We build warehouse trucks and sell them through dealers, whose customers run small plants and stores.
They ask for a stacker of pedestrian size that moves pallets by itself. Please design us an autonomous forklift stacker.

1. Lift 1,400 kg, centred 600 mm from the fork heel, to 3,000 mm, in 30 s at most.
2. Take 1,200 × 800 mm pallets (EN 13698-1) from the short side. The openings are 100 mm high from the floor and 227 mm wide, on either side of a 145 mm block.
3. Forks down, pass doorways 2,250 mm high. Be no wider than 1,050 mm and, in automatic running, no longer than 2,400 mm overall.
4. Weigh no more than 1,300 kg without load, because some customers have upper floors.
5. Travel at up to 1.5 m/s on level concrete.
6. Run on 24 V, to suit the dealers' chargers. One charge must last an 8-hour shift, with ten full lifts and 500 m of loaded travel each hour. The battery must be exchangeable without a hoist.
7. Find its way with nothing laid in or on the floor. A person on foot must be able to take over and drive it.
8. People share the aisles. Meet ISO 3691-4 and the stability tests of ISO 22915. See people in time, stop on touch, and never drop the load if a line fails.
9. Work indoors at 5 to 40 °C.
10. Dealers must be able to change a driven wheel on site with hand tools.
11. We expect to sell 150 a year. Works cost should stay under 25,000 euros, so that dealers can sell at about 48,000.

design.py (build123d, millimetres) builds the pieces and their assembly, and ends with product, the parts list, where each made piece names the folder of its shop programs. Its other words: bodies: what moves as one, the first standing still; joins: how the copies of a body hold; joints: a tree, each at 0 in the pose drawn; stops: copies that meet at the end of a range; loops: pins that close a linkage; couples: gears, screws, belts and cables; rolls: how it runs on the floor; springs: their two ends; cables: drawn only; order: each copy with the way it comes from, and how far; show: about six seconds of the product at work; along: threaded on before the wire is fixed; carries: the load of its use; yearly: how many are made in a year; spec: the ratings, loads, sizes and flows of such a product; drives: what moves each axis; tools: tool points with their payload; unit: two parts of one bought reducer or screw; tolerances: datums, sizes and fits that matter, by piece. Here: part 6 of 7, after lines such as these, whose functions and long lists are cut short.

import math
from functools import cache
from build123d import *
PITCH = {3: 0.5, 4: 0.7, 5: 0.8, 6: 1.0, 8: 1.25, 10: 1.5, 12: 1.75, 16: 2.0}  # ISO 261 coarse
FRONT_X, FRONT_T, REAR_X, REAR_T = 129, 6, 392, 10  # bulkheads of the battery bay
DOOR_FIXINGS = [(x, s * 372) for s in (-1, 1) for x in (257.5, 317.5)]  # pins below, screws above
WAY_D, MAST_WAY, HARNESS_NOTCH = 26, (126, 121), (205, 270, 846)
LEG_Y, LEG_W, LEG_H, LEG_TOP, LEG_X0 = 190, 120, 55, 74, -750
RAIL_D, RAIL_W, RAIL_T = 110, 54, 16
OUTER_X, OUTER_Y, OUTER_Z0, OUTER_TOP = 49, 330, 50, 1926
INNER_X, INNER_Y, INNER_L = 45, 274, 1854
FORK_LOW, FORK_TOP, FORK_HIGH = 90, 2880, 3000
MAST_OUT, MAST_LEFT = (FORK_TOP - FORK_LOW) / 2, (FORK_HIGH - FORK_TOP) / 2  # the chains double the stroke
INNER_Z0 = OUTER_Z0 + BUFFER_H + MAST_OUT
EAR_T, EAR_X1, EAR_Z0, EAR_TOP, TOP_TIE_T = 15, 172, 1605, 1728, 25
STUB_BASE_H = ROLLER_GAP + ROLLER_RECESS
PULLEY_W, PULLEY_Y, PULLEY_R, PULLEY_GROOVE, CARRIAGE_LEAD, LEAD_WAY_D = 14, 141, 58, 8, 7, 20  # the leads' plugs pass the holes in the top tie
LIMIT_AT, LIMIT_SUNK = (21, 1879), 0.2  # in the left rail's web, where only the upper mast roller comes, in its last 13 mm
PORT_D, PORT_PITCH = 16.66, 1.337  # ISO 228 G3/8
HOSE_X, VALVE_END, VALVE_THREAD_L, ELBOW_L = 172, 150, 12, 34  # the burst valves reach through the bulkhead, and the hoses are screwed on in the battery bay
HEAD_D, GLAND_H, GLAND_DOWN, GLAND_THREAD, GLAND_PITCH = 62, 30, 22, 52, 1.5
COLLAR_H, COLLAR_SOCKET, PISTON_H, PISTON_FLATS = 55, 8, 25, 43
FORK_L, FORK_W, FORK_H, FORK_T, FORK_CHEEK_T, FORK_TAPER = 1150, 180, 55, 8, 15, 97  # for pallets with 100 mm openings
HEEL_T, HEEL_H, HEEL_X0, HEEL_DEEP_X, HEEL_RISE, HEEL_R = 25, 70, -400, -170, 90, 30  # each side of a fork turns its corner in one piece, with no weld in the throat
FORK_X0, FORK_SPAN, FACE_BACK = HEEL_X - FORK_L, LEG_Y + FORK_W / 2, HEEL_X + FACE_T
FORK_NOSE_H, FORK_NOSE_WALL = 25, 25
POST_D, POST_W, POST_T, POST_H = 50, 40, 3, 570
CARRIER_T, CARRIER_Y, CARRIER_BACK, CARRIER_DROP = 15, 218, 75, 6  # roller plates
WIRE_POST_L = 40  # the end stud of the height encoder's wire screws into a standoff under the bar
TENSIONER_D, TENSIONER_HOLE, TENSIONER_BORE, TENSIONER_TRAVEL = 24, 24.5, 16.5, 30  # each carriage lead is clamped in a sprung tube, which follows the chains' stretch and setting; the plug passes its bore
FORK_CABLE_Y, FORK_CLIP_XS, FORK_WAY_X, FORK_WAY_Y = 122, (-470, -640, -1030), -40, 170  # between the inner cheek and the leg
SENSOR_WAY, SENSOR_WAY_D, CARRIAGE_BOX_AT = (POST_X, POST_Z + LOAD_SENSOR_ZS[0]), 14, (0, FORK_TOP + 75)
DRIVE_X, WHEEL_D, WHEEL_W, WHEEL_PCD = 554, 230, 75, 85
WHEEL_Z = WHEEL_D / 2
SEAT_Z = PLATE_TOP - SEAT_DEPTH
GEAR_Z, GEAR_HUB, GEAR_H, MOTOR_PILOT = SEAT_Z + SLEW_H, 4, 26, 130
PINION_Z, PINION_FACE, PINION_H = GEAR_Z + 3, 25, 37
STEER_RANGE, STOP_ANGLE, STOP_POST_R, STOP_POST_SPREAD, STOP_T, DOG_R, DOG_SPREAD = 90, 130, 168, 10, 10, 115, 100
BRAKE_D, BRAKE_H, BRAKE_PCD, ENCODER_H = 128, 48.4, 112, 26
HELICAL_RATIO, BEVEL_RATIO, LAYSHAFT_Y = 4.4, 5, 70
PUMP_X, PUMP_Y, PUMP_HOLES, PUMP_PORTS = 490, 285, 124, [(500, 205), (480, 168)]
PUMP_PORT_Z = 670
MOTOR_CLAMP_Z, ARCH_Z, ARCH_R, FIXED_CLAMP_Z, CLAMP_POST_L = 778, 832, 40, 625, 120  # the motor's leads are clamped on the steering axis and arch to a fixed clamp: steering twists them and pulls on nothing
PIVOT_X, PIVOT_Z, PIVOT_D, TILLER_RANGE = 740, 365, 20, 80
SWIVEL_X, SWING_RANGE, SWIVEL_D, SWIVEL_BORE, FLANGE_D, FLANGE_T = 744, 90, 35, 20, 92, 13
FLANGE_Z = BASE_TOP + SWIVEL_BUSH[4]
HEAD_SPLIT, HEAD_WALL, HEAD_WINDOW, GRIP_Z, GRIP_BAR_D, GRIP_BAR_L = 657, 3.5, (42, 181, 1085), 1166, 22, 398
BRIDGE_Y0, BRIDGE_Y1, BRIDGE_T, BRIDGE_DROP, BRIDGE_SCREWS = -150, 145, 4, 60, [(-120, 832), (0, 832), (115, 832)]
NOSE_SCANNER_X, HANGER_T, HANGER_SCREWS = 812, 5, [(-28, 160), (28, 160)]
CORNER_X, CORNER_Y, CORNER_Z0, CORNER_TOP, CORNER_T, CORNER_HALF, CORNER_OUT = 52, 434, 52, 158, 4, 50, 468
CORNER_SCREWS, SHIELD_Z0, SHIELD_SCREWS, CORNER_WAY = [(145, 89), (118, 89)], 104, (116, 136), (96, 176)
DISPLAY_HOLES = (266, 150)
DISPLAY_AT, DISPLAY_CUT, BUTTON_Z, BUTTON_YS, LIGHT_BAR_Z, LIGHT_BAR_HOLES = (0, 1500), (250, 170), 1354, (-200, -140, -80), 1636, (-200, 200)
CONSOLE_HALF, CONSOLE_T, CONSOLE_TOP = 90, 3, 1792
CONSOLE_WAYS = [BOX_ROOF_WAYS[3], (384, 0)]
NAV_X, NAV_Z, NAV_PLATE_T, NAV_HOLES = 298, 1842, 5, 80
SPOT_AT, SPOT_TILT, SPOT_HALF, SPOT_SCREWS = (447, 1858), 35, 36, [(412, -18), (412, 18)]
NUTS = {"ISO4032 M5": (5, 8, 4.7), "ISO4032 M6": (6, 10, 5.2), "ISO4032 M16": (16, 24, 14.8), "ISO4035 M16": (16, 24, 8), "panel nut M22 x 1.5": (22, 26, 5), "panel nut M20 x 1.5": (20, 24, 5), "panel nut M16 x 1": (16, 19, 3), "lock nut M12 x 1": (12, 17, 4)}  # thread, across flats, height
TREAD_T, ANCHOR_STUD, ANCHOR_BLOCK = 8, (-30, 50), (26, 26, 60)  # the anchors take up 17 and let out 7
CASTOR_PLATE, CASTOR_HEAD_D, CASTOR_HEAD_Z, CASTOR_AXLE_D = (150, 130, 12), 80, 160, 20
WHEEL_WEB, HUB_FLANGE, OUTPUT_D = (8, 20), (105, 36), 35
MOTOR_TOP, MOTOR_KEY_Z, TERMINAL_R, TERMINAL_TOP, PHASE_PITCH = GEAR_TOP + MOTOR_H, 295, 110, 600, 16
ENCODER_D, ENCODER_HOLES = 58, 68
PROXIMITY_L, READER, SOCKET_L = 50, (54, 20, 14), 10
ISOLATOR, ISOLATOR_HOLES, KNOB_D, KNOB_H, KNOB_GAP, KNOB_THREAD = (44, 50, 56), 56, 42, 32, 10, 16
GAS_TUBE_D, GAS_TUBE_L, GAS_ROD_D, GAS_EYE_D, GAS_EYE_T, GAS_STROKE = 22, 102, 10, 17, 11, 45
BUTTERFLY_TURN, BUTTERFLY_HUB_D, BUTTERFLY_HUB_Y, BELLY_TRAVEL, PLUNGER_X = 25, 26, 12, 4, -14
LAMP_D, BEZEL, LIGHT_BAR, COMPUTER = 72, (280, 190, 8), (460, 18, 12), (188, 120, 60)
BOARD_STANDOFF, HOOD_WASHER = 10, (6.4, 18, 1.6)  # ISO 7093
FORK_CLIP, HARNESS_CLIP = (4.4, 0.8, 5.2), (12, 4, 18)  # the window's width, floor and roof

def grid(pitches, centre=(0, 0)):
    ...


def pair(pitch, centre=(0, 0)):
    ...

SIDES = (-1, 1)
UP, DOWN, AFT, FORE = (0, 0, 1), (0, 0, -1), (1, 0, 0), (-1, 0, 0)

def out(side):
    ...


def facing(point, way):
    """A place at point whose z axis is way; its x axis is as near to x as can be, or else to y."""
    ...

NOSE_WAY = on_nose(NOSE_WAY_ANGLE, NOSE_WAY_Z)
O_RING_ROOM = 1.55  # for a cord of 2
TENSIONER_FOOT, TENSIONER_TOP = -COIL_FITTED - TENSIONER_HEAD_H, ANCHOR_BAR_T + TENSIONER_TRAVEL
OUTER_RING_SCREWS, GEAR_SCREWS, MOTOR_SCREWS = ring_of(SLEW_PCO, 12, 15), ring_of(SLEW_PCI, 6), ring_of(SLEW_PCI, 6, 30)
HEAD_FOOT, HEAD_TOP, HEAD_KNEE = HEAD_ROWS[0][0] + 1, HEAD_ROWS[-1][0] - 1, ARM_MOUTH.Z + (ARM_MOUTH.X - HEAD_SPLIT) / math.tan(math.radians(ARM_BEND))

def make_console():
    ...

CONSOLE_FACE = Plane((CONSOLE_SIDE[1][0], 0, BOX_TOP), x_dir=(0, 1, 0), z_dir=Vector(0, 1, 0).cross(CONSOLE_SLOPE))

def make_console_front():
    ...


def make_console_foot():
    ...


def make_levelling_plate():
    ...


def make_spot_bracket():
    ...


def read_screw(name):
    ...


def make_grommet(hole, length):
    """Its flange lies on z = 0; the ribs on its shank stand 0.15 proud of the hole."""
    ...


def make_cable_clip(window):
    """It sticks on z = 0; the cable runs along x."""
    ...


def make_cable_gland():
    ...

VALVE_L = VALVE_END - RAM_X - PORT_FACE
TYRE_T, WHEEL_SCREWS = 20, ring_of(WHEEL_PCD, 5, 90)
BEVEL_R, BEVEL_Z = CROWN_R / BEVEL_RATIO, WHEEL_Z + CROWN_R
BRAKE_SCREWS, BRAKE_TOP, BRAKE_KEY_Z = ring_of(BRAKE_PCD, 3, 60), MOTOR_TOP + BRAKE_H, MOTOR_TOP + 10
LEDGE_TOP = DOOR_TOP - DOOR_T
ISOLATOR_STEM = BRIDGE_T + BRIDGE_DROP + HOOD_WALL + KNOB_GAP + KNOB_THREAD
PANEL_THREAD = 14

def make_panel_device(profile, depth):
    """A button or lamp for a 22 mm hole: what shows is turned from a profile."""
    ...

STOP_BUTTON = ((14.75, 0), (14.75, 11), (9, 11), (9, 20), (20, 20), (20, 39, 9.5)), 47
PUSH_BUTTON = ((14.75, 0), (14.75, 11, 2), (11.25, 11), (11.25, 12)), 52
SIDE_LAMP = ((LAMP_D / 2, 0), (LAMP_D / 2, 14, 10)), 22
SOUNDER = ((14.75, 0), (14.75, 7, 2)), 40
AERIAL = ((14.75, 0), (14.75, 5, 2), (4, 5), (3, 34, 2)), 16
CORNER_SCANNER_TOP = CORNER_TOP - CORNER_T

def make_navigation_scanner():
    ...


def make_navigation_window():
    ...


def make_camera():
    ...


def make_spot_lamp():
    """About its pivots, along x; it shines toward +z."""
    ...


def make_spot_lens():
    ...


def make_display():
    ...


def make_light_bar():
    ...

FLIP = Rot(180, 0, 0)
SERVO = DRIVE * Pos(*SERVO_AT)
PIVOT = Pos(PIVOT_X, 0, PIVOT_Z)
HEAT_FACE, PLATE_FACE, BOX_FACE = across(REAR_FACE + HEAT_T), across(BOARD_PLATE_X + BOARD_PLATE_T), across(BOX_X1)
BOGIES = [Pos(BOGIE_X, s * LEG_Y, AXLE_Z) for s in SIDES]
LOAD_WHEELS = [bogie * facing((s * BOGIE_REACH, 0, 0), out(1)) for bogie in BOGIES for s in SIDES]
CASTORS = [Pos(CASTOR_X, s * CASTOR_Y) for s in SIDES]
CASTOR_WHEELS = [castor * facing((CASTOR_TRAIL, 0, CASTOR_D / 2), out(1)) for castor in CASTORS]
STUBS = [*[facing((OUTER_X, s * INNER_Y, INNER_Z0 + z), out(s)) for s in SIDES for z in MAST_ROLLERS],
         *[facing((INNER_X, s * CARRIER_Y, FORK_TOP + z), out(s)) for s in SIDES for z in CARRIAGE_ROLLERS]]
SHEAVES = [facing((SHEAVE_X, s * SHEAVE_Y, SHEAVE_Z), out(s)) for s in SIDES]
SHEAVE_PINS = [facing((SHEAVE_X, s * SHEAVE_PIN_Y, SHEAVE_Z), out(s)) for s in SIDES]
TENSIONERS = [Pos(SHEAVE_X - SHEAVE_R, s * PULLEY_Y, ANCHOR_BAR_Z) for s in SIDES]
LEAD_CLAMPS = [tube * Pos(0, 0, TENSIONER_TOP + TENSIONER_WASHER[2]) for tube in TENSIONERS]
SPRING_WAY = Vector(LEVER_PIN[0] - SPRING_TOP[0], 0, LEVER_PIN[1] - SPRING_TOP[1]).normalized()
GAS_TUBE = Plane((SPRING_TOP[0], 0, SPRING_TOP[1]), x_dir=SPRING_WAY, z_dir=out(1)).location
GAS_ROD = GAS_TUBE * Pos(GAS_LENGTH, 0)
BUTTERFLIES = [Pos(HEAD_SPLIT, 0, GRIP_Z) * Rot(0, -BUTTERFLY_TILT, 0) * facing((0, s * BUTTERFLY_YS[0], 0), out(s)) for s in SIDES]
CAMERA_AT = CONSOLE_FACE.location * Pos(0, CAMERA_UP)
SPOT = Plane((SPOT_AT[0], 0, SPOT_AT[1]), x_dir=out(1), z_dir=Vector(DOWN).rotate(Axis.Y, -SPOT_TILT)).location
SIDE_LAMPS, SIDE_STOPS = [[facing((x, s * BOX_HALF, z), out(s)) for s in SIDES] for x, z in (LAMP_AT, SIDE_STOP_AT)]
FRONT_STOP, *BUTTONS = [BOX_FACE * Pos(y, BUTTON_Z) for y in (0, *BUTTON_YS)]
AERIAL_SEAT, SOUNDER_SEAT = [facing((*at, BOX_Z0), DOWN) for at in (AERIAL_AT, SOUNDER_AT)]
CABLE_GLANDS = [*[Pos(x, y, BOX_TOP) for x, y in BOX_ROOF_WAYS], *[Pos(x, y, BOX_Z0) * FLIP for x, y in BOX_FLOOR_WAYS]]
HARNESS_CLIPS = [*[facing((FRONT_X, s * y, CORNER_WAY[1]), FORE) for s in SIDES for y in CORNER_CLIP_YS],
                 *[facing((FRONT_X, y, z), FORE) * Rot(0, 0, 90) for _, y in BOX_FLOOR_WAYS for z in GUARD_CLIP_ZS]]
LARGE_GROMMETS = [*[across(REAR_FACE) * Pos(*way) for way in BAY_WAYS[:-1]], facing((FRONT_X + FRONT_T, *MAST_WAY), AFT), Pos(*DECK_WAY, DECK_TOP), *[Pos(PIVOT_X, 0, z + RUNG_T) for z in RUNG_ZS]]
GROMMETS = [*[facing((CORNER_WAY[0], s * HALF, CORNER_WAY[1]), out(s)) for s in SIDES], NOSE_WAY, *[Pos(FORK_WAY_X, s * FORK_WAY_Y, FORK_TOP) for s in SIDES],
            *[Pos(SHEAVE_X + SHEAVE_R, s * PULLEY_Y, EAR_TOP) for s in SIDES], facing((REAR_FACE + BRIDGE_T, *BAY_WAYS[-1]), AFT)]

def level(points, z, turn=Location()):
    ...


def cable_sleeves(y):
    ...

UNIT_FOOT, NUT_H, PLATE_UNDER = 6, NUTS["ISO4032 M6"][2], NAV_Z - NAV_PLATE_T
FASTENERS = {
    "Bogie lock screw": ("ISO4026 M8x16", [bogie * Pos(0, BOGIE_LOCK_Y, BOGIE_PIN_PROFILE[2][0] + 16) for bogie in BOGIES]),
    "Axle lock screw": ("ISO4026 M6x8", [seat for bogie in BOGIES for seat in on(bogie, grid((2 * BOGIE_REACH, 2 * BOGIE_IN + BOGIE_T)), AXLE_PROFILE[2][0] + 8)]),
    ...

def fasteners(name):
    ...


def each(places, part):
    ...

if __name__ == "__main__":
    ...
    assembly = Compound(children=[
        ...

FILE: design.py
        *each([*CABLE_GLANDS, *LEAD_CLAMPS], make_cable_gland()),  # Cable gland
        *each(SIDE_LAMPS, make_panel_device(*SIDE_LAMP)),  # Warning lamp
        *each([*SIDE_STOPS, FRONT_STOP], make_panel_device(*STOP_BUTTON)),  # Emergency stop button
        *each(BUTTONS, make_panel_device(*PUSH_BUTTON)),  # Push button
        AERIAL_SEAT * make_panel_device(*AERIAL),  # Aerial-1
        SOUNDER_SEAT * make_panel_device(*SOUNDER),  # Sounder-1
        BOX_FACE * Pos(*DISPLAY_AT) * make_display(),  # Display-1
        BOX_FACE * Pos(0, LIGHT_BAR_Z) * make_light_bar(),  # Light bar-1
        Location() * make_console(),  # Console-1
        CONSOLE_FACE.location * make_console_front(),  # Console front-1
        Pos(0, 0, EAR_TOP) * make_console_foot(),  # Console foot-1
        Pos(0, 0, PLATE_UNDER) * make_levelling_plate(),  # Levelling plate-1
        Pos(NAV_X, 0, NAV_Z) * make_navigation_scanner(),  # Navigation scanner-1
        Pos(NAV_X, 0, NAV_Z) * make_navigation_window(),  # Navigation scanner window-1
        CAMERA_AT * make_camera(),  # Obstacle camera-1
        Location() * make_spot_bracket(),  # Spot bracket-1
        SPOT * make_spot_lamp(),  # Spot lamp-1
        SPOT * make_spot_lens(),  # Spot lamp lens-1
        *each(LARGE_GROMMETS, make_grommet(WAY_D, REAR_T)),  # Large grommet
        *each(GROMMETS, make_grommet(20, 8)),  # Grommet
        *each(level(CONSOLE_WAYS, CONSOLE_TOP), make_grommet(16, 4)),  # Small grommet
        *each(cable_sleeves(LEG_Y - FORK_W / 2), make_grommet(SENSOR_WAY_D, HEEL_T)),  # Short cable sleeve
        *each(cable_sleeves(CARRIER_Y - CARRIER_T), make_grommet(SENSOR_WAY_D, FORK_SPAN + POST_W - CARRIER_Y + CARRIER_T)),  # Long cable sleeve
        *each([Pos(x, s * FORK_CABLE_Y, FORK_TOP - FORK_T) * FLIP for s in SIDES for x in FORK_CLIP_XS], make_cable_clip(FORK_CLIP)),  # Fork cable clip
        *each(HARNESS_CLIPS, make_cable_clip(HARNESS_CLIP)),  # Harness clip

        *fasteners("Bogie lock screw"),  # Bogie lock screw
        *fasteners("Axle lock screw"),  # Axle lock screw
        *fasteners("Castor screw"),  # Castor screw
        *fasteners("Ballast screw"),  # Ballast screw
        *fasteners("Slide strip screw"),  # Slide strip screw
        *fasteners("Battery screw"),  # Battery screw
        *fasteners("Door pin screw"),  # Door pin screw
        *fasteners("Door screw"),  # Door screw
        *fasteners("Wing screw"),  # Wing screw
        *fasteners("Hatch screw"),  # Hatch screw
        *fasteners("Mast bolt"),  # Mast bolt
        *fasteners("Ram guide screw"),  # Ram guide screw
        *fasteners("Guide pad screw"),  # Guide pad screw
        *fasteners("Ram foot screw"),  # Ram foot screw
        *fasteners("Bleed screw"),  # Bleed screw
        *fasteners("Piston screw"),  # Piston screw
        *fasteners("Rod screw"),  # Rod screw
        *fasteners("Sheave lock screw"),  # Sheave lock screw
        *fasteners("Keeper screw"),  # Keeper screw
        *fasteners("Slack switch screw"),  # Slack switch screw
        *fasteners("Anchor stop nut"),  # Anchor stop nut
        *fasteners("Anchor nut"),  # Anchor nut
        *fasteners("Anchor lock nut"),  # Anchor lock nut
        *fasteners("Strip screw"),  # Strip screw
        *fasteners("Sleeve screw"),  # Sleeve screw
        *fasteners("Guard screw"),  # Guard screw
        *fasteners("Switch nut"),  # Switch nut
        *fasteners("Height encoder screw"),  # Height encoder screw
        *fasteners("Junction box screw"),  # Junction box screw
        *fasteners("Load sensor screw"),  # Load sensor screw
        *fasteners("Drive plate screw"),  # Drive plate screw
        *fasteners("Slewing bearing screw"),  # Slewing bearing screw
        *fasteners("Ring gear screw"),  # Ring gear screw
        *fasteners("Motor screw"),  # Motor screw
        *fasteners("Steering dog screw"),  # Steering dog screw
        *fasteners("Steering stop screw"),  # Steering stop screw
        *fasteners("Wheel screw"),  # Wheel screw
        *fasteners("Brake screw"),  # Brake screw
        *fasteners("Motor clamp screw"),  # Motor clamp screw
        *fasteners("Motor clamp nut"),  # Motor clamp nut
        *fasteners("Fixed clamp screw"),  # Fixed clamp screw
        *fasteners("Encoder screw"),  # Encoder screw
        *fasteners("Pinion lock screw"),  # Pinion lock screw
        *fasteners("Input lock screw"),  # Input lock screw
        *fasteners("Post screw"),  # Post screw
        *fasteners("Angle reader screw"),  # Angle reader screw
        *fasteners("Pump screw"),  # Pump screw
        *fasteners("Heat plate screw"),  # Heat plate screw
        *fasteners("Driver screw"),  # Driver screw
        *fasteners("Tiller base screw"),  # Tiller base screw
        *fasteners("Tiller stop screw"),  # Tiller stop screw
        *fasteners("Swing sensor screw"),  # Swing sensor screw
        *fasteners("Tilt sensor screw"),  # Tilt sensor screw
        *fasteners("Dish screw"),  # Dish screw
        *fasteners("Head button nut"),  # Head button nut
        *fasteners("Tiller lock screw"),  # Tiller lock screw
        *fasteners("Tiller arm screw"),  # Tiller arm screw
        *fasteners("Neck screw"),  # Neck screw
        *fasteners("Head screw"),  # Head screw
        *fasteners("Grip bar screw"),  # Grip bar screw
        *fasteners("Module screw"),  # Module screw
        *fasteners("Spring cover screw"),  # Spring cover screw
        *fasteners("Bridge screw"),  # Bridge screw
        *fasteners("Isolator screw"),  # Isolator screw
        *fasteners("Standoff nut"),  # Standoff nut
        *fasteners("Hood screw"),  # Hood screw
        *fasteners("Lid screw"),  # Lid screw
        *fasteners("Cowl screw"),  # Cowl screw
        *fasteners("Cowl tail screw"),  # Cowl tail screw
        *fasteners("Nose scanner screw"),  # Nose scanner screw
        *fasteners("Corner bracket screw"),  # Corner bracket screw
        *fasteners("Corner scanner screw"),  # Corner scanner screw
        *fasteners("Shield screw"),  # Shield screw
        *fasteners("Box screw"),  # Box screw
        *fasteners("Box cover screw"),  # Box cover screw
        *fasteners("Box front screw"),  # Box front screw
        *fasteners("Mounting plate screw"),  # Mounting plate screw
        *fasteners("Display screw"),  # Display screw
        *fasteners("Computer screw"),  # Computer screw
        *fasteners("Rail screw"),  # Rail screw
        *fasteners("Board screw"),  # Board screw
        *fasteners("Box panel nut"),  # Box panel nut
        *fasteners("Gland nut"),  # Gland nut
        *fasteners("Hood panel nut"),  # Hood panel nut
        *fasteners("Console screw"),  # Console screw
        *fasteners("Levelling screw"),  # Levelling screw
        *fasteners("Console nut"),  # Console nut
        *fasteners("Lower levelling nut"),  # Lower levelling nut
        *fasteners("Upper levelling nut"),  # Upper levelling nut
        *fasteners("Navigation scanner screw"),  # Navigation scanner screw
        *fasteners("Camera screw"),  # Camera screw
        *fasteners("Spot bracket screw"),  # Spot bracket screw
        *fasteners("Spot bracket nut"),  # Spot bracket nut
        *fasteners("Spot lamp screw"),  # Spot lamp screw
    ])


# ================================================================ product
GREY, BLACK, DARK, RED, ZINC = "#b8bcbd paint", "#1d1e21 paint", "#3a3b40 paint", "#cf3a1d paint", "zinc steel"
DARK_PLASTIC, BLACK_PLASTIC, GREY_PLASTIC, RED_PLASTIC, BRIGHT = "#3a3b40 plastic", "black plastic", "grey plastic", "#d8321e plastic", "bright steel"
PLATE, SHEET, STEEL, ALLOY = "structural steel S355", "steel DC01", "mild steel S235", "aluminium 5052-H32"
MADE = [
    (PLATE, GREY, "Side wall, Front bulkhead, Mast pad, Mast ledge, Rear bulkhead, Cheek, Nose, Deck, Leg, Leg knee, Leg tip, Encoder shelf, Right wing, Left wing, Right lid rail, Left lid rail, Tiller base"),
    (PLATE, BLACK, "Right outer rail, Left outer rail, Mast foot, Mast tie, Mast ear, Top tie, Ram guide, Sleeve block, Right inner rail, Left inner rail, Inner tie, Top beam, Top web, Sheave lug, Stub pin, "
                   "Fork top, Fork rest, Fork cheek, Fork heel, Heel block, Fork nose, Carriage face, Upper carriage bar, Lower carriage bar, Roller plate, Anchor bar, Backrest post, Backrest rail, "
                   "Ram foot, Ram tube, Ram collar, Drive plate, Tiller swivel, Tiller bracket, Tiller blade, Tiller rung, Tiller hub"),
    (PLATE, ZINC, "Bogie plate, Stop arm, Steering post"),
    (STEEL, BLACK, "Ballast, Chain keeper"),
    (STEEL, GREY, "Nose hatch, Cowl band, Cowl deck, Scanner hanger, Right corner bracket, Left corner bracket, Lid plate"),
    (STEEL, DARK, "Console, Console front, Console foot, Levelling plate, Spot bracket, Box post, Box stay"),
    (STEEL, RED, "Tiller arm"),
    (STEEL, ZINC, "Hood bridge, Grip bar, Lead bracket"),
    (SHEET, GREY, "Battery door, Corner shield, Box cover"),
    (SHEET, BLACK, "Right ram sleeve, Left ram sleeve, Mast guard"),
    (SHEET, DARK, "Ram strip, Box tray, Box front"),
    ("steel C45", "blackened steel", "Bogie pin, Wheel axle, Sheave, Sheave pin, Tiller pin"),
    ("steel C45", "chrome", "Ram rod"),
    ("alloy steel 42CrMo4", "blackened steel", "Ring gear, Pinion"),
    ("cast iron", "blackened steel", "Ram gland"),
    ("phosphor bronze", "phosphor bronze", "Ram piston"),
    ("acetal (POM)", BLACK_PLASTIC, "Cable pulley, Thrust pad, Guide pad, Slide strip, Lead tensioner"),
    ("stainless steel 304", "stainless steel", "Tensioner spring"),
    (ALLOY, "aluminium", "Heat plate, Mounting plate"),
    ("ABS", DARK_PLASTIC, "Hood, Lid tray"),
    ("PC-ABS", DARK_PLASTIC, "Head face"),
    ("PC-ABS", "#cf3a1d plastic", "Head back"),
    ("PA12", DARK_PLASTIC, "Spring cover, Tiller dish"),
    ("FR4", "green plastic", "IO board"),
]


def thread(d, start, way, length, pitch=None, male=False):
    start = Vector(start)
    return {"male": male, "d": d, "pitch": pitch or PITCH[d], "from": [*start], "to": [*(start + Vector(way) * length)]}


def taps(points, z, way, d, length, pitch=None):
    return [thread(d, (u, v, z), way, length, pitch) for u, v in points]


def unit(name, material, finish, grams, threads=None, **more):
    return {"bought": name, "material": material, "finish": finish, "grams": grams, **({"threads": threads} if threads else {}), **more}


ORIGIN, CAST, LIGHT = (0, 0, 0), "cast iron", "aluminium 6061-T6"
GEARBOX, MOTOR = "helical-bevel drive wheel gearbox 22:1, 300 N m", "AC traction motor 24 V 2.3 kW, 2750 rpm, with thermistor"
SERVO_UNIT, BRAKE = "servo motor 24 V 400 W with absolute encoder and planetary reducer 45:1", "spring-applied brake 16 N m, 24 V, bore 20, 128 x 48.4"
CASTOR, LOAD_WHEEL = "sprung swivel castor 125 x 50, polyurethane, 500 kg, height 247, 4 mm of travel to a hard stop", "polyurethane load wheel 80 x 70, seats 47, 700 kg"
DRIVE_WHEEL, SLEWING = "polyurethane drive wheel 230 x 75, 5 holes on 85, 1200 kg", "four-point slewing bearing 160 x 295 x 35, sealed"
ROLLER, GAS_SPRING = "mast roller bearing 35 x 77.2 x 36, sealed", "gas spring with eyes 10/22, stroke 45, length 168, 1200 N"
TILLER_SET = "tiller switch set: one spring-centred throttle with a butterfly for each thumb and a sprung belly button on their module, CAN"
SWING_SENSOR, TILT_UNIT = "two-channel hollow-shaft angle sensor 68 x 18, bore 35, 24 V", "two-channel angle sensor 36 x 12 for a 20 mm shaft end, 24 V"
NAVIGATOR, SPOT_LAMP = "laser navigation scanner 360 degrees, 24 V 8 W, with status lamps", "blue LED spot lamp 24 V 10 W"
PANEL_MALE, SWITCH_MALE = [thread(22, ORIGIN, DOWN, PANEL_THREAD, 1.5, True)], [thread(12, ORIGIN, UP, PROXIMITY_L - 10, 1, True)]
PORT_MALE = [thread(PORT_D, ORIGIN, DOWN, 12, PORT_PITCH, True)]
BOUGHT = {
    "Battery": unit("LiFePO4 battery 24 V 180 Ah in a side-out tray with two handles, with protection board, thermistor, main plug and charging socket", STEEL, DARK, 60000, taps(DOOR_FIXINGS, LEDGE_TOP, DOWN, 6, 12)),
    "Load wheel": unit(LOAD_WHEEL, STEEL, BRIGHT, 980),
    "Load wheel tread": unit(LOAD_WHEEL, "polyurethane", "#dcd8c4 plastic", 150),
    "Wheel bearing outer ring": {"bought": "BEARING 6204"},  # ordered sealed and with C3 play
    "Wheel bearing inner ring": {"bought": "BEARING 6204"},
    "Wheel shim": unit("spacer ring 20 x 28 x 3", STEEL, BRIGHT, 7),
    "Bogie shim": unit("shim ring 25 x 35 x 1.5, DIN 988", STEEL, BRIGHT, 5.5),
    "Castor plate": unit(CASTOR, STEEL, ZINC, 2900),
    "Castor fork": unit(CASTOR, STEEL, ZINC, 2200),
    "Castor wheel": unit(CASTOR, CAST, DARK, 1700),
    "Castor tread": unit(CASTOR, "polyurethane", "#8a5a2b plastic", 250),
    "Mast washer": {"bought": "ISO7089 M16"},
    "Buffer": unit("polyurethane buffer 20 x 30, 92 Shore A, on a steel disc with stud M6", "polyurethane", "black rubber", 20, [thread(6, ORIGIN, DOWN, 16, male=True)]),
    "Bleed washer": unit("flat sealing ring DIN 7603 5 x 9 x 1, copper, for M5", "copper", "copper", 0.4),
    "Gland O-ring": {"bought": "ORING 52x2"},
    "Rod seal": unit("U-cup rod seal to ISO 5597, 40 x 50 x 7, polyurethane, 400 bar", "TPU", "blue plastic", 5),
    "Rod wiper": unit("snap-in rod wiper to ISO 6195 type A, 40 x 48 x 5, 8 over its lip", "rubber NBR", "black rubber", 3.5),
    "Burst valve": unit("hose-burst valve in a long straight stud coupling G3/8 to M16 x 1.5, with bonded seal, 350 bar", STEEL, ZINC, 120, [*PORT_MALE, thread(16, (0, 0, VALVE_L), DOWN, VALVE_THREAD_L, 1.5, True)]),
    "Hose elbow": unit("hose end 90 degrees DN6 with swivel nut M16 x 1.5, 350 bar", STEEL, ZINC, 75, [thread(16, ORIGIN, DOWN, 10, 1.5)]),
    "Hose fitting": unit("hose end G3/8 DN6 with bonded seal, 350 bar", STEEL, ZINC, 70, PORT_MALE),
    "Roller hub": unit(ROLLER, "bearing steel 100Cr6", BRIGHT, 145),
    "Roller": unit(ROLLER, "bearing steel 100Cr6", BRIGHT, 740),
    "Thrust shim": unit("shim ring 20 x 28 x 0.5, DIN 988", STEEL, BRIGHT, 1.2),
    "Roller circlip": unit("shaft circlip DIN 471 35 x 1.5, groove 33 x 1.6", "spring steel", "blackened steel", 4, flexible=True),
    "Sheave bearing outer ring": unit("ball bearing 6305-2RS C3, 25 x 62 x 17", "bearing steel 100Cr6", BRIGHT, 165),
    "Sheave bearing inner ring": unit("ball bearing 6305-2RS C3, 25 x 62 x 17", "bearing steel 100Cr6", BRIGHT, 65),
    "Sheave shim": unit("spacer ring 25 x 35 x 3", STEEL, BRIGHT, 11),
    "Chain anchor": unit("leaf chain anchor M16 for BL534, pitch 15.875", "alloy steel 42CrMo4", "blackened steel", 360, [thread(16, (0, 0, ANCHOR_STUD[0]), UP, ANCHOR_STUD[1] - ANCHOR_STUD[0], male=True)]),
    "Slack chain switch": unit("position switch 30 x 60 x 30 with a sprung roller lever, 2 positive-opening contacts, a fixed lead and M12 plug", "PA6-GF30", BLACK_PLASTIC, 110),
    "Tensioner washer": unit("shim ring 20 x 28 x 2, DIN 988", STEEL, BRIGHT, 4.6),
    "Post plug": unit("tube end plug for tube 50 x 40 x 3", "HDPE", BLACK_PLASTIC, 12),
    "Load sensor": unit("diffuse load-position sensor with side windows and background suppression, 24 V, 125 x 40 x 20", "ABS", DARK_PLASTIC, 140),
    "Fork photocell": unit("diffuse photocell M12 x 1, 24 V", "brass C360", "nickel", 25, SWITCH_MALE),
    "Angle tape": unit("self-adhesive magnetic tape 10 x 1.4 with absolute code, 505 long", "rubber NBR", "black rubber", 25),
    "Angle reader": unit("two-channel absolute read head for magnetic tape, 24 V, safety-rated", LIGHT, "aluminium", 45),
    "Swing sensor": unit(SWING_SENSOR, "PBT-GF30", BLACK_PLASTIC, 60),
    "Swing sensor rotor": unit(SWING_SENSOR, "PBT-GF30", BLACK_PLASTIC, 8),
    "Tilt sensor": unit(TILT_UNIT, "PBT-GF30", BLACK_PLASTIC, 20),
    "Tilt sensor rotor": unit(TILT_UNIT, "PBT-GF30", BLACK_PLASTIC, 4),
    "Limit switch": unit("two-channel inductive safety switch M12 x 1, 4 mm range, 24 V", "brass C360", "nickel", 25, SWITCH_MALE),
    "Nose junction box": unit("distribution box with 15 sockets and a fixed trunk lead, 180 x 60 x 45", "PBT-GF30", BLACK_PLASTIC, 480),
    "Mast junction box": unit("distribution box with 5 M12 sockets, 88 x 60 x 45", "PBT-GF30", BLACK_PLASTIC, 220),
    "Carriage IO box": unit("CANopen input module 24 V with 4 M8 and 2 M12 sockets, 56 x 60 x 45", "PBT-GF30", BLACK_PLASTIC, 170),
    "Height encoder": unit("two-channel draw-wire safety encoder 3 m, CANopen Safety, 24 V", LIGHT, "aluminium", 600),
    "Wire standoff": unit("male-female hexagon standoff M6 x 40 + 10, 10 across flats", STEEL, ZINC, 26, [thread(6, ORIGIN, DOWN, 10, male=True), thread(6, (0, 0, WIRE_POST_L), DOWN, 13)]),
    "Slewing bearing outer ring": unit(SLEWING, "alloy steel 42CrMo4", BRIGHT, 6800),
    "Slewing bearing inner ring": unit(SLEWING, "alloy steel 42CrMo4", BRIGHT, 5200),
    "Gearbox": unit(GEARBOX, CAST, BLACK, 13500, taps([*GEAR_SCREWS, *MOTOR_SCREWS], SEAT_Z, DOWN, 10, 20)),

    "Gearbox input": unit(GEARBOX, "case-hardening steel 16MnCr5", BRIGHT, 330, [thread(6, (-17, 0, MOTOR_KEY_Z), AFT, 7)]),
    "Gearbox layshaft": unit(GEARBOX, "case-hardening steel 16MnCr5", BRIGHT, 1450),
    "Gearbox output": unit(GEARBOX, "case-hardening steel 16MnCr5", BRIGHT, 2700, taps(WHEEL_SCREWS, WHEEL_WEB[1], UP, 12, HUB_FLANGE[1] - WHEEL_WEB[1])),
    "Gearbox wheel bearing": unit(GEARBOX, "bearing steel 100Cr6", BRIGHT, 200),
    "Gearbox layshaft bearing": unit(GEARBOX, "bearing steel 100Cr6", BRIGHT, 100),
    "Gearbox seal": unit(GEARBOX, "rubber NBR", "black rubber", 20),
    "Drive wheel": unit(DRIVE_WHEEL, CAST, DARK, 4500),
    "Drive tyre": unit(DRIVE_WHEEL, "polyurethane", "#8a5a2b plastic", 1200),
    "Traction motor stator": unit(MOTOR, LIGHT, "aluminium", 14500, taps(BRAKE_SCREWS, MOTOR_TOP, DOWN, 6, 16)),
    "Traction motor rotor": unit(MOTOR, STEEL, BRIGHT, 7500),
    "Key": unit("parallel key DIN6885 A 6 x 6 x 16, steel C45", "steel C45", BRIGHT, 4),
    "Pinion key": unit("parallel key DIN6885 A 6 x 6 x 28, steel C45", "steel C45", BRIGHT, 7.5),
    "Brake": unit(BRAKE, STEEL, ZINC, 2350, taps(pair(ENCODER_HOLES), BRAKE_H, DOWN, 4, 10)),
    "Brake disc": unit(BRAKE, LIGHT, DARK, 260),
    "Motor encoder": unit("hollow-shaft safety encoder 58, bore 20, 1024 lines", LIGHT, BLACK, 250),
    "Steering servo": unit(SERVO_UNIT, LIGHT, BLACK, 3900),
    "Steering servo shaft": unit(SERVO_UNIT, "steel C45", BRIGHT, 300),
    "Stop spacer": unit("hardened spacer ring 10.5 x 16 x 5", "steel C45", "blackened steel", 4.5),
    "Pump unit": unit("hydraulic power pack 24 V 3 kW, 9 l/min, 5 l tank, relief 160 bar, check and lowering valves", STEEL, BLACK, 25000, taps(PUMP_PORTS, PUMP_PORT_Z, DOWN, PORT_D, 14, PORT_PITCH)),
    "Motor controller": unit("traction and pump controller 24 V, 250 A AC and 270 A DC, CAN", LIGHT, BLACK_PLASTIC, 2200),
    "Steering driver": unit("servo driver 24 V 50 A, CAN, safe torque off", LIGHT, BLACK_PLASTIC, 650),
    "Main contactor": unit("main contactor 24 V 400 A, with mirror contact", "PA6-GF30", BLACK_PLASTIC, 850),
    "Safety relay": unit("two-channel safety relay 24 V with 6 force-guided contact paths of 6 A and a feedback contact, PL e, cased, with sockets", "PC", "yellow plastic", 320),
    "Lead clamp half": unit("half of a smooth-bored block clamp to DIN 3015-1, group 3, for 20 mm, 50 x 30 x 18", "PP", BLACK_PLASTIC, 12),
    "Clamp standoff": unit("male-female hexagon standoff M6 x 120 + 10, 10 across flats", STEEL, ZINC, 80, [thread(6, ORIGIN, DOWN, 10, male=True), thread(6, (0, 0, CLAMP_POST_L), DOWN, 13)]),
    "Main fuse": unit("fuse 355 A in its holder", "PA6-GF30", GREY_PLASTIC, 130),
    "Control fuses": unit("fuse block with fuses 50 A and 10 A", "PA6-GF30", GREY_PLASTIC, 110),
    "Tiller bush": unit("flanged composite bush 20 x 23 x 11.5, flange 30", "mild steel strip with sintered bronze and PTFE lining", "tin-plated steel", 12),
    "Swivel bush": unit("flanged composite bush 35 x 39 x 16, flange 47", "mild steel strip with sintered bronze and PTFE lining", "tin-plated steel", 36),
    "Swing stop pin": unit("hardened dowel pin 12 m6 x 24, steel, ISO 8734", "hardened steel, 60 HRC", "ground steel", 21),
    "Swivel shim": unit("shim ring 35 x 45 x 1, DIN 988", STEEL, BRIGHT, 5),
    "Wave washer": unit("wave washer 35.5 x 44 x 0.5, three waves, free height 3", "spring steel", "blackened steel", 2, flexible=True),
    "Swivel circlip": unit("shaft circlip DIN 471 35 x 1.5, groove 33 x 1.6", "spring steel", "blackened steel", 4, flexible=True),
    "Gas spring tube": unit(GAS_SPRING, STEEL, "black paint", 110),
    "Gas spring rod": unit(GAS_SPRING, "steel C45", "chrome", 65),
    "Upper spring pin": {"bought": "ISO2338 10x80"},
    "Lower spring pin": {"bought": "ISO2338 10x55"},
    "Upper spacer": unit("spacer sleeve 10.2 x 15 x 26", "PA6", BLACK_PLASTIC, 3),
    "Lower spacer": unit("spacer sleeve 10.2 x 15 x 14", "PA6", BLACK_PLASTIC, 2),
    "Tiller module": unit(TILLER_SET, "ABS", BLACK_PLASTIC, 170),
    "Belly button": unit(TILLER_SET, "PP", RED_PLASTIC, 25),
    "Grip": unit("handle grip 22 x 32 x 110", "rubber", "black rubber", 52),
    "Butterfly": unit(TILLER_SET, "PP", RED_PLASTIC, 30),
    "Head button": unit("flush push button for a 16 mm hole, momentary, 24 V 3 A", "PA6", BLACK_PLASTIC, 8, [thread(16, ORIGIN, DOWN, 10, 1, True)]),
    "Hood standoff": unit("male-female hexagon standoff M6 x 60 + 10, 10 across flats", STEEL, ZINC, 38, [thread(6, ORIGIN, DOWN, 10, male=True), thread(6, (0, 0, BRIDGE_DROP), DOWN, 13)]),
    "Board standoff": unit("male-female hexagon standoff M3 x 10 + 5, 5.5 across flats, brass", "brass C360", "brass", 2, [thread(3, ORIGIN, DOWN, 5, male=True), thread(3, (0, 0, BOARD_STANDOFF), DOWN, 7)]),
    "Isolator": unit("emergency battery isolator switch 400 A", "PA6-GF30", BLACK_PLASTIC, 480, [*taps(pair(ISOLATOR_HOLES), 0, DOWN, 5, 10), thread(12, (0, 0, ISOLATOR_STEM), DOWN, KNOB_THREAD + 2, male=True)]),
    "Isolator knob": unit("screw-on mushroom knob 42, M12", "PA6", RED_PLASTIC, 25, [thread(12, ORIGIN, UP, KNOB_THREAD)]),
    "Key switch": unit("key switch for a 22 mm hole, 3 positions (off, manual, automatic), maintained, two channels and a supply contact of 10 A, 24 V", "PA6", BLACK_PLASTIC, 60, PANEL_MALE),
    "Charge gauge": unit("battery charge gauge 22 mm, 24 V", "PA6", BLACK_PLASTIC, 25, PANEL_MALE),
    "Nose scanner": unit("safety laser scanner 275 degrees, 24 V 4 W", LIGHT, BLACK_PLASTIC, 670, [thread(5, (0, y, z), AFT, 10) for y, z in HANGER_SCREWS]),
    "Corner scanner": unit("safety laser scanner 270 degrees, 24 V 3 W, with a fixed lead and M12 plug", LIGHT, BLACK_PLASTIC, 250,
                           [*taps(pair(32), CORNER_SCANNER_TOP, DOWN, 4, 9), *[thread(4, (0, CORNER_OUT - CORNER_Y - 2, z), out(-1), 9) for z in SHIELD_SCREWS]]),
    "Contact strip": unit("self-adhesive safety contact strip 28 x 18, 2.1 m", "rubber EPDM", "#2b2b2d rubber", 750),
    "Navigation computer": unit("fanless navigation computer 24 V 25 W, CAN and Ethernet", LIGHT, BLACK, 1500),
    "DIN rail": unit("top-hat rail EN 60715 35 x 7.5, 280 long", SHEET, ZINC, 95),
    "Terminal strip": unit("fused two-level terminal strip for 35 mm rail, 48 ways, with 5 sockets", "PA6", GREY_PLASTIC, 420),
    "Converter": unit("DC converter 24 V to 24 V 10 A, isolated, for 35 mm rail", LIGHT, "aluminium", 560),
    "Safety controller": unit("two-channel safety controller 24 V 5 W, for 35 mm rail", "PC", "yellow plastic", 450),
    "Network switch": unit("Ethernet switch with WLAN client 24 V 6 W, for 35 mm rail", LIGHT, DARK, 400),
    "Large grommet": unit("slit ribbed push-in grommet for a 26 mm hole", "rubber EPDM", "black rubber", 2),
    "Grommet": unit("slit ribbed push-in grommet for a 20 mm hole", "rubber EPDM", "black rubber", 1.4),
    "Small grommet": unit("slit ribbed push-in grommet for a 16 mm hole", "rubber EPDM", "black rubber", 0.8),
    "Short cable sleeve": unit("slit ribbed push-in cable sleeve for a 14 mm hole, 25 long", "rubber EPDM", "black rubber", 2.6),
    "Long cable sleeve": unit("slit ribbed push-in cable sleeve for a 14 mm hole, 117 long", "rubber EPDM", "black rubber", 11),
    "Fork cable clip": unit("self-adhesive cable clip for 4 mm", "PA6", BLACK_PLASTIC, 0.7),
    "Harness clip": unit("self-adhesive cable clamp, window 12 x 14", "PA6", BLACK_PLASTIC, 2.5),
    "Hood washer": unit("large washer ISO 7093, 6.4 x 18 x 1.6", STEEL, "blackened steel", 2.8),
    "Cable gland": unit("split cable gland M20 x 1.5, for plugged leads of 6 to 10 mm", "PA6", BLACK_PLASTIC, 11, [thread(20, ORIGIN, DOWN, 8, 1.5, True)]),
    "Warning lamp": unit("LED warning lamp 72, for a 22 mm hole, 24 V 2 W", "PC", "#ff5a46 plastic", 70, PANEL_MALE),
    "Emergency stop button": unit("emergency stop button 22 mm, 40 mm head, twist release, 2 NC", "PA6", RED_PLASTIC, 56, PANEL_MALE),
    "Push button": unit("flush push button for a 22 mm hole, 24 V, 1 NO", "PA6", GREY_PLASTIC, 45, PANEL_MALE),
    "Aerial": unit("WLAN stub aerial for a 22 mm hole", "ABS", GREY_PLASTIC, 25, PANEL_MALE),
    "Sounder": unit("warning sounder for a 22 mm hole, 24 V, 90 dB", "PA6", BLACK_PLASTIC, 35, PANEL_MALE),
    "Display": unit("touch display 10 inch, 24 V 8 W", LIGHT, BLACK_PLASTIC, 1100, taps(grid(DISPLAY_HOLES), 0, UP, 4, BEZEL[2] - 1)),
    "Light bar": unit("LED light bar 460, 24 V 5 W", "PC", "#5566ff plastic", 130, taps([(y, 0) for y in LIGHT_BAR_HOLES], 0, UP, 4, 8)),
    "Navigation scanner": unit(NAVIGATOR, LIGHT, DARK, 1300, taps(grid((NAV_HOLES, NAV_HOLES)), 0, UP, 5, 10)),
    "Navigation scanner window": unit(NAVIGATOR, "PC", "#4a1c1c plastic", 100),
    "Obstacle camera": unit("3D obstacle camera 24 V 5 W", LIGHT, "white paint", 180),
    "Spot lamp": unit(SPOT_LAMP, LIGHT, BLACK, 420, [thread(6, (s * SPOT_HALF, 0, 0), (-s, 0, 0), 12) for s in SIDES]),
    "Spot lamp lens": unit(SPOT_LAMP, "PC", "#3a3aff plastic", 15),
}

PIECES = {name: {"folder": name.lower().replace(" ", "_"), "material": material, "finish": finish} for material, finish, names in MADE for name in names.split(", ")} | BOUGHT
for name, (standard, _) in FASTENERS.items():
    PIECES[name] = {"bought": standard}
    if " nut " in standard:
        looks = ("PA6", GREY_PLASTIC) if standard.startswith("panel") else ("brass C360", "nickel")
        PIECES[name] = unit(standard, *looks, 0.4 if name == "Head button nut" else 4, [thread(NUTS[standard][0], ORIGIN, UP, NUTS[standard][2], float(standard.split()[-1]))])
for name in ("Wing screw", "Box cover screw", "Box front screw", "Strip screw", "Hood screw", "Lid screw", "Spring cover screw", "Head screw"):
    PIECES[name]["finish"] = "blackened steel"
LOCKED = ("Bogie lock, Axle lock, Sheave lock, Pinion lock, Input lock, Tiller lock, Castor, Wheel, Piston, Rod, Ram foot, Drive plate, Slewing bearing, Ring gear, Motor, Brake, Encoder, Post, "
          "Steering dog, Steering stop, Tiller base, Tiller stop, Tiller arm, Pump, Battery, Door pin, Door, Wing, Strip, Sleeve, Guard, Bridge, Cowl, Cowl tail, Corner bracket, Corner scanner, "
          "Keeper, Slack switch, Motor clamp, Fixed clamp, Hatch, Ram guide, Guide pad, Angle reader, Swing sensor, Tilt sensor, Shield, Nose scanner, Height encoder, Box, Box cover, Box front, Rail, Computer, Console, Navigation scanner, Spot bracket, Spot lamp")  # what turns or shakes, metal on metal
for name in ("Mast bolt", "Wire standoff", *[f"{name} screw" for name in LOCKED.split(", ")]):
    PIECES[name]["lock"] = "medium-strength thread lock"
PIECES["Ram gland"]["threads"] = [thread(GLAND_THREAD, (0, 0, -GLAND_DOWN), UP, GLAND_DOWN - 6, GLAND_PITCH, True)]
PIECES["Ram collar"]["threads"] = [thread(GLAND_THREAD, (0, 0, COLLAR_H - O_RING_ROOM), DOWN, 25 - O_RING_ROOM, GLAND_PITCH)]
PIECES["Left outer rail"]["threads"] = [thread(12, (OUTER_X - LIMIT_AT[0], 0, LIMIT_AT[1] - OUTER_Z0), out(1), RAIL_T, 1)]
PIECES["Fork nose"]["threads"] = [thread(12, (FORK_X0, 0, FORK_NOSE_H / 2), AFT, FORK_NOSE_WALL, 1)]
PIECES["Lead tensioner"]["threads"] = [thread(20, (0, 0, TENSIONER_TOP), DOWN, 10, 1.5)]


def copies(name, last=2, first=1):
    return [f"{name}-{k}" for k in range(first, last + 1)]


def single(names, k=1):
    return [f"{name}-{k}" for name in names.split(", ")]


def twos(names, k=None):
    """Both copies of each piece, or its k-th pair."""
    return [copy for name in names.split(", ") for copy in copies(name, 2 * (k or 1), 2 * (k or 1) - 1)]


def all_of(names):
    return [copy for name in names.split(", ") for copy in copies(name, len(FASTENERS[name][1]))]


ROLLER_SEATS = "Stub pin, Roller hub, Roller circlip, Thrust shim, Thrust pad"
BODIES = {
    "chassis": [],
    "inner mast": [*single("Right inner rail, Left inner rail, Top beam, Top web"), *twos("Inner tie, Sheave pin, Chain keeper, Ram rod, Ram piston"), *all_of("Piston screw, Rod screw, Sheave lock screw, Keeper screw"),
                   *[copy for k in (1, 2) for copy in twos(ROLLER_SEATS + ", Sheave lug, Sheave bearing inner ring, Sheave shim", k)]],
    "carriage": [*single("Carriage face, Upper carriage bar, Lower carriage bar, Anchor bar, Wire standoff, Backrest rail, Carriage IO box"), *copies("Fork cheek", 4), *copies("Fork heel", 4), *copies("Load sensor", 4),
                 *twos("Fork top, Fork rest, Fork nose, Heel block, Roller plate, Backrest post, Post plug, Fork photocell, Switch nut, Short cable sleeve, Long cable sleeve, Tensioner spring"),
                 *copies("Fork cable clip", 6), *copies("Grommet", 5, 4),
                 *all_of("Load sensor screw"), *twos("Junction box screw", 3), *twos("Chain anchor, Anchor stop nut, Anchor nut, Anchor lock nut", 2), *twos(ROLLER_SEATS, 3), *twos(ROLLER_SEATS, 4)],
    "drive unit": [*single("Slewing bearing inner ring, Ring gear, Gearbox, Gearbox seal, Traction motor stator, Angle tape, Brake, Motor encoder, Lead bracket"), *twos("Lead clamp half"),
                   *twos("Gearbox wheel bearing, Gearbox layshaft bearing"), *all_of("Ring gear screw, Motor screw, Steering dog screw, Brake screw, Encoder screw, Motor clamp screw, Motor clamp nut")],
    "drive wheel": [*single("Gearbox output, Drive wheel, Drive tyre"), *all_of("Wheel screw")],
    "layshaft": ["Gearbox layshaft-1"],
    "rotor": [*single("Traction motor rotor, Gearbox input, Input lock screw, Brake disc"), *copies("Key")],
    "pinion": single("Pinion, Steering servo shaft, Pinion key, Pinion lock screw"),
    "tiller foot": [*single("Tiller swivel, Swing stop pin, Wave washer, Swivel circlip, Swing sensor rotor, Upper spring pin, Tilt sensor, Spring cover"), "Swivel shim-2",
                    *twos("Tiller bracket, Tiller bush, Upper spacer"), *all_of("Tiller stop screw, Tilt sensor screw, Spring cover screw")],
    "tiller": [*single("Tiller hub, Tiller pin, Tilt sensor rotor, Tiller lock screw, Lower spring pin, Tiller arm, Head back, Head face, Tiller module, Grip bar"), *copies("Head button", 3),
               *twos("Tiller blade, Tiller rung, Lower spacer, Grip"), *copies("Large grommet", 9, 8), *all_of("Tiller arm screw, Neck screw, Head screw, Grip bar screw, Module screw, Head button nut")],
    "belly button": ["Belly button-1"],
    "gas spring": ["Gas spring tube-1"],
    "gas spring rod": ["Gas spring rod-1"],
}
JOINTS = []


def joint(name, parent, body, at, axis, kind="hinge", **more):
    JOINTS.append({"name": name, "type": kind, "on": parent, "moves": body, "at": [*at], "axis": [*axis], **more})


def follower(name, parent, place, members, **more):
    """A wheel or the like: a body of its own, which turns about the z axis of its place."""
    BODIES[name] = members
    joint(name, parent, name, place.position, place.z_axis.direction, **more)


joint("steering", "chassis", "drive unit", (DRIVE_X, 0, GEAR_Z), UP, range=[-STEER_RANGE, STEER_RANGE])
joint("traction", "drive unit", "drive wheel", (DRIVE_X, 0, WHEEL_Z), out(1))
joint("layshaft", "drive unit", "layshaft", (DRIVE_X, LAYSHAFT_Y, BEVEL_Z), UP)
joint("rotor", "drive unit", "rotor", (DRIVE_X, 0, MOTOR_TOP), UP)
joint("pinion", "chassis", "pinion", SERVO.position + (0, 0, PINION_Z), UP)
joint("lift", "chassis", "inner mast", (OUTER_X, 0, INNER_Z0), UP, "slide", range=[-MAST_OUT, MAST_LEFT])
joint("carriage", "inner mast", "carriage", (INNER_X, 0, FORK_TOP), UP, "slide", range=[-MAST_OUT, MAST_LEFT])
# The hand swings the tiller and the wheel follows its sensor, by wire. The hand pulls it down and the gas spring stands it up
joint("swing", "chassis", "tiller foot", (SWIVEL_X, 0, FLANGE_Z), UP, range=[-SWING_RANGE, SWING_RANGE], holds_by=["Wave washer-1", "Swivel shim-1"])
joint("tiller", "tiller foot", "tiller", PIVOT.position, out(1), range=[0, TILLER_RANGE], holds_by="hand")
joint("belly button", "tiller", "belly button", (HEAD_SPLIT, 0, HEAD_TOP), UP, "slide", range=[-BELLY_TRAVEL, 0])
joint("gas spring", "tiller foot", "gas spring", GAS_TUBE.position, out(1))
joint("gas spring rod", "gas spring", "gas spring rod", GAS_ROD.position, SPRING_WAY, "slide", range=[-GAS_STROKE + 3, 0])
for k in (1, 2):
    follower(f"bogie {k}", "chassis", BOGIES[k - 1] * facing(ORIGIN, out(1)),
             [*twos("Bogie plate, Wheel axle, Bogie shim", k), *[copy for n in (2 * k - 1, 2 * k) for copy in twos("Wheel bearing inner ring, Wheel shim, Axle lock screw", n)]],
             range=[-3, 3], holds_by="load")  # it rocks over bumps: the floor sets its angle and no stop ends it
    follower(f"butterfly {k}", "tiller", BUTTERFLIES[k - 1], single("Butterfly", k), range=[-BUTTERFLY_TURN, BUTTERFLY_TURN])  # either one works the throttle, which springs it back and stops it
    follower(f"castor {k}", "chassis", CASTORS[k - 1] * Pos(0, 0, CASTOR_HEAD_Z), single("Castor fork", k))
    follower(f"castor wheel {k}", f"castor {k}", CASTOR_WHEELS[k - 1], single("Castor wheel, Castor tread", k))
    follower(f"sheave {k}", "inner mast", SHEAVES[k - 1], [f"Sheave-{k}", *twos("Sheave bearing outer ring", k)])
    follower(f"cable pulley {k}", "inner mast", SHEAVE_PINS[k - 1] * Pos(0, 0, PULLEY_W / 2), single("Cable pulley", k))
    follower(f"tensioner {k}", "carriage", TENSIONERS[k - 1], [*single("Lead tensioner, Tensioner washer", k), f"Cable gland-{len(CABLE_GLANDS) + k}"],
             kind="slide", range=[-TENSIONER_TRAVEL, TENSIONER_TRAVEL], holds_by="load")  # it hangs on its lead, against its spring
for k, place in enumerate(LOAD_WHEELS, 1):
    follower(f"load wheel {k}", f"bogie {(k + 1) // 2}", place, [*single("Load wheel, Load wheel tread", k), *twos("Wheel bearing outer ring", k)])
for k, place in enumerate(STUBS, 1):
    follower(f"roller {k}", "inner mast" if k <= 4 else "carriage", place * Pos(0, 0, STUB_BASE_H), single("Roller", k))


def joined(how, first, others):
    return [[first, other, how] for other in others]


JOINS = [
    *joined("weld", "Front bulkhead-1", [*twos("Side wall, Leg, Leg knee, Mast ledge"), *copies("Mast pad", 4), "Encoder shelf-1"]),
    *joined("weld", "Rear bulkhead-1", [*twos("Side wall, Leg, Cheek"), "Deck-1"]),
    *joined("weld", "Nose-1", [*twos("Cheek"), "Deck-1"]),
    *joined("weld", "Top tie-1", [*twos("Mast ear"), *single("Right outer rail, Left outer rail")]),
    *joined("weld", "Top beam-1", [*copies("Sheave lug", 4), *single("Right inner rail, Left inner rail, Top web")]), *joined("weld", "Top web-1", copies("Sheave lug", 4)),
    *joined("weld", "Carriage face-1", [*twos("Fork top, Heel block, Roller plate, Backrest post"), *copies("Fork heel", 4), *single("Upper carriage bar, Lower carriage bar")]),
    *joined("weld", "Upper carriage bar-1", [*twos("Roller plate"), *copies("Fork heel", 3, 2)]),
    *joined("weld", "Lower carriage bar-1", copies("Fork heel", 3, 2)),
    *joined("weld", "Anchor bar-1", twos("Roller plate")),
    *joined("weld", "Backrest rail-1", twos("Backrest post")),
    *joined("weld", "Tiller swivel-1", twos("Tiller bracket")),
    *[join for between in ("Tiller hub-1", *twos("Tiller rung")) for join in joined("weld", between, twos("Tiller blade"))],
    *joined("weld", "Lid plate-1", single("Right lid rail, Left lid rail")),
    *joined("weld", "Cowl deck-1", single("Cowl band, Scanner hanger")),
    *joined("weld", "Box tray-1", copies("Box post", 4)),
    *[[f"Box stay-{k}", f"Box post-{post}", "weld"] for k in range(1, 5) for post in (2 - k % 2, 4 - k % 2)],
    *[[f"Fork heel-{k}", f"Fork cheek-{k}", "weld"] for k in range(1, 5)],
    *joined("weld", "Console-1", single("Console front, Console foot")),
    *joined("press", "Upper spring pin-1", twos("Tiller bracket")),
    *joined("press", "Lower spring pin-1", twos("Tiller blade")),
    *joined("press", "Grip bar-1", twos("Grip")),
    *joined("press", "Tiller base-1", twos("Swivel bush")), *joined("press", "Tiller swivel-1", single("Swing stop pin, Swing sensor rotor")), ["Tiller pin-1", "Tilt sensor rotor-1", "press"],
    *[[f"Stub pin-{k}", f"Thrust pad-{k}", "press"] for k in range(1, 9)],
    # Grommets, sleeves and plugs hold by their ribs, and the rod seals by their grooves
    *joined("press", "Rear bulkhead-1", copies("Large grommet", 5)), ["Front bulkhead-1", "Large grommet-6", "press"], ["Deck-1", "Large grommet-7", "press"],
    *[[f"Tiller rung-{k}", f"Large grommet-{7 + k}", "press"] for k in (1, 2)],
    *[[wall, f"Grommet-{k}", "press"] for k, wall in enumerate([*twos("Side wall"), "Nose-1", *twos("Fork top"), "Top tie-1", "Top tie-1", "Hood bridge-1"], 1)], *joined("press", "Console-1", twos("Small grommet")),
    *joined("snap", "DIN rail-1", single("Terminal strip, Converter")),
    *joined("snap", "DIN rail-2", single("Safety controller, Network switch")),
    # Clips, the angle tape and the contact strip stick by their own adhesive; the tray lies in a bead of elastic adhesive, which lets the ABS grow
    *joined("glue", "Front bulkhead-1", copies("Harness clip", 4)), *joined("glue", "Mast guard-1", copies("Harness clip", 8, 5)),
    ["Lid plate-1", "Lid tray-1", "glue"], ["Cowl band-1", "Contact strip-1", "glue"], ["Traction motor stator-1", "Angle tape-1", "glue"],
]
for k, hand in enumerate(("Right", "Left"), 1):
    JOINS += [
        *joined("weld", f"Side wall-{k}", [f"Cheek-{k}", f"Mast pad-{k}", f"Mast pad-{k + 2}", f"Mast ledge-{k}"]), [f"Cheek-{k}", "Deck-1", "weld"], *joined("weld", f"Leg-{k}", single("Leg tip, Leg knee", k)),
        *joined("weld", f"{hand} outer rail-1", [*twos("Mast tie"), *single("Mast foot, Mast ear, Sleeve block", k)]),
        *joined("weld", f"{hand} inner rail-1", [*twos("Inner tie"), *twos("Stub pin", k)]),
        *joined("weld", f"Roller plate-{k}", twos("Stub pin", k + 2)),
        *joined("weld", f"Fork top-{k}", [*twos("Fork cheek, Fork heel", k), *single("Fork nose, Fork rest, Heel block, Roller plate", k)]),
        *joined("weld", f"Fork heel-{3 * k - 2}", single("Backrest post, Heel block", k)), [f"Heel block-{k}", f"Roller plate-{k}", "weld"],
        *joined("glue", f"Fork top-{k}", copies("Fork cable clip", 3 * k, 3 * k - 2)), [f"Fork heel-{k + 1}", f"Short cable sleeve-{k}", "press"], [f"Roller plate-{k}", f"Long cable sleeve-{k}", "press"],
        *joined("weld", f"Ram tube-{k}", single("Ram foot, Ram collar", k)),
        *joined("press", f"Sheave-{k}", twos("Sheave bearing outer ring", k)),
        [f"Ram gland-{k}", f"Rod seal-{k}", "press"], [f"Tiller bracket-{k}", f"Tiller bush-{k}", "press"], [f"Backrest post-{k}", f"Post plug-{k}", "press"],
    ]
for k in range(1, 5):
    JOINS += joined("press", f"Load wheel-{k}", twos("Wheel bearing outer ring", k))


def put(names, way=None, travel=None):
    return {"put": [names] if isinstance(names, str) else names, **({"from": [*way], "travel": travel} if way else {})}


def sided(name, travel, first=1, turn=1):
    """Two copies, from the right and from the left."""
    return [put(f"{name}-{first + k}", out(turn * s), travel) for k, s in enumerate(SIDES)]


def driven(names, first=1, last=None, travel=None):
    """Fasteners go in along their axes; those that point the same way in one step."""
    steps = {}
    for name in names.split(", "):
        standard, seats = FASTENERS[name]
        for k, seat in list(enumerate(seats, 1))[first - 1:last]:
            way = tuple(round(c, 4) + 0 for c in seat.z_axis.direction)
            steps.setdefault((name, way), put([], way, travel or (45 if standard in NUTS else read_screw(standard)[2] + 5)))["put"].append(f"{name}-{k}")
    return [*steps.values()]


def through_the_doors(name):
    """Upright screws of the battery bay, two at each side."""
    return [{"put": twos(name, k), "path": [[0, 0, read_screw(FASTENERS[name][0])[2] + 5], [0, 60 * s, 0]]} for k, s in enumerate(SIDES, 1)]


def group(name, *steps):
    return {"group": name, "steps": [*steps]}


def bearing(name, k, way):
    return put(single(f"{name} outer ring, {name} inner ring", k), way, 45)


def rollers(first):
    steps = []
    for k, s in zip((first, first + 1), SIDES):
        steps += [put(twos("Stub pin", k), out(s), 20), *[put(single("Roller hub, Roller", n), out(s), 30) for n in (2 * k - 1, 2 * k)],
                  *[put(twos(name, k), out(s), 12) for name in ("Roller circlip", "Thrust shim", "Thrust pad")]]
    return steps


def anchors(first):
    both = (first, first + 1)
    return [*[step for k in both for step in (group(f"anchor {k}", put(f"Chain anchor-{k}"), put(f"Anchor stop nut-{k}", DOWN, 70)), put(f"@anchor {k}", UP, 70))], *driven("Anchor nut, Anchor lock nut", *both)]


ORDER = [  # each weldment is welded and coated before anything is fitted to it, and the cables are laid before the covers go on
    put("Rear bulkhead-1"), put(twos("Leg"), FORE, 20), put(twos("Leg knee"), UP, 20), put("Front bulkhead-1", UP, 130), put(copies("Mast pad", 4), AFT, 20), *sided("Side wall", 20), put(twos("Cheek"), AFT, 80),
    put("Deck-1", AFT, 260), put("Nose-1", AFT, 170), put(twos("Leg tip"), FORE, 20), put(["Encoder shelf-1", *twos("Mast ledge")], FORE, 70),
]
for k in (1, 2):
    wheels, ends = (2 * k - 1, 2 * k), [4 * k - 3, 4 * k - 2, 4 * k - 1, 4 * k]
    ORDER += [
        *[group(f"load wheel {n}", put(single("Load wheel, Load wheel tread", n)), bearing("Wheel bearing", 2 * n - 1, out(1)), bearing("Wheel bearing", 2 * n, out(-1))) for n in wheels],
        group(f"bogie {k}", put(f"Bogie plate-{2 * k - 1}"), put(twos("Wheel axle", k), out(1), 15), put([f"Wheel shim-{n}" for n in ends[1::2]], out(1), 90),
              *[put(f"@load wheel {n}", out(1), 90) for n in wheels], put([f"Wheel shim-{n}" for n in ends[::2]], out(1), 20), put(f"Bogie plate-{2 * k}", out(1), 15),
              *driven("Axle lock screw", ends[0], ends[-1], 15), *sided("Bogie shim", 10, 2 * k - 1)),
        put(f"@bogie {k}", UP, 80), put(f"Bogie pin-{k}", out(2 * k - 3), 150), put(single("Castor plate, Castor fork, Castor wheel, Castor tread", k), DOWN, 220),
        group(f"rod {k}", put(f"Ram rod-{k}"), put(f"Ram piston-{k}", DOWN, 10), *driven("Piston screw", k, k)),
        group(f"gland {k}", put(f"Ram gland-{k}"), put(f"Rod seal-{k}", UP, 30), put(f"Rod wiper-{k}", UP, 12), put(f"Gland O-ring-{k}", DOWN, 28)),
        # The collar is welded on first; the tube is honed through it and washed before the foot shuts it
        group(f"ram {k}", put(f"Ram tube-{k}"), put(f"Ram collar-{k}", UP, 15), put(f"Ram foot-{k}", DOWN, 15), put(f"@rod {k}", UP, 130), put(f"@gland {k}", UP, 1600),
              put(single("Burst valve, Bleed washer", k), AFT, 20), *driven("Bleed screw", k, k)),
        group(f"sheave {k}", put(f"Sheave-{k}"), bearing("Sheave bearing", 2 * k, out(3 - 2 * k)), bearing("Sheave bearing", 2 * k - 1, out(3 - 2 * k)),
              put(f"Sheave shim-{2 * k}", out(2 * k - 3), 10), put(f"Sheave shim-{2 * k - 1}", out(3 - 2 * k), 10)),
    ]
ORDER += [
    *driven("Bogie lock screw", travel=25), *driven("Castor screw"),
    put(copies("Harness clip", 4), FORE, 10), put("Large grommet-6", AFT, 15), put("Large grommet-7", UP, 15), *sided("Grommet", 10), put("Grommet-3", NOSE_WAY.z_axis.direction, 10),
    put("Height encoder-1", UP, 50), *driven("Height encoder screw"), {"put": ["Mast junction box-1"], "path": [[-3, 0, 0], [0, 0, 120]]}, *driven("Junction box screw", 3, 4),

    group("outer mast", put("Mast tie-1"), put(single("Right outer rail, Left outer rail"), FORE, 20), put("Mast tie-2", AFT, 20), put(twos("Mast foot"), DOWN, 20), put(twos("Mast ear"), AFT, 20),
          put("Top tie-1", AFT, 80), *sided("Sleeve block", 20), put(copies("Buffer", 4), UP, 20), *anchors(1), put(copies("Grommet", 7, 6), UP, 10),
          put(twos("Slack chain switch"), AFT, 20), *driven("Slack switch screw"), put("Limit switch-1", out(1), 20), *driven("Switch nut", 3, 3),
          put("@ram 1", out(-1), 70), put("@ram 2", out(1), 70), *driven("Ram foot screw"), *sided("Ram guide", 65), *driven("Ram guide screw")),
    put("@outer mast", FORE, 100), put(copies("Mast washer", 4), AFT, 10), *driven("Mast bolt"), put(twos("Hose elbow"), AFT, 15),
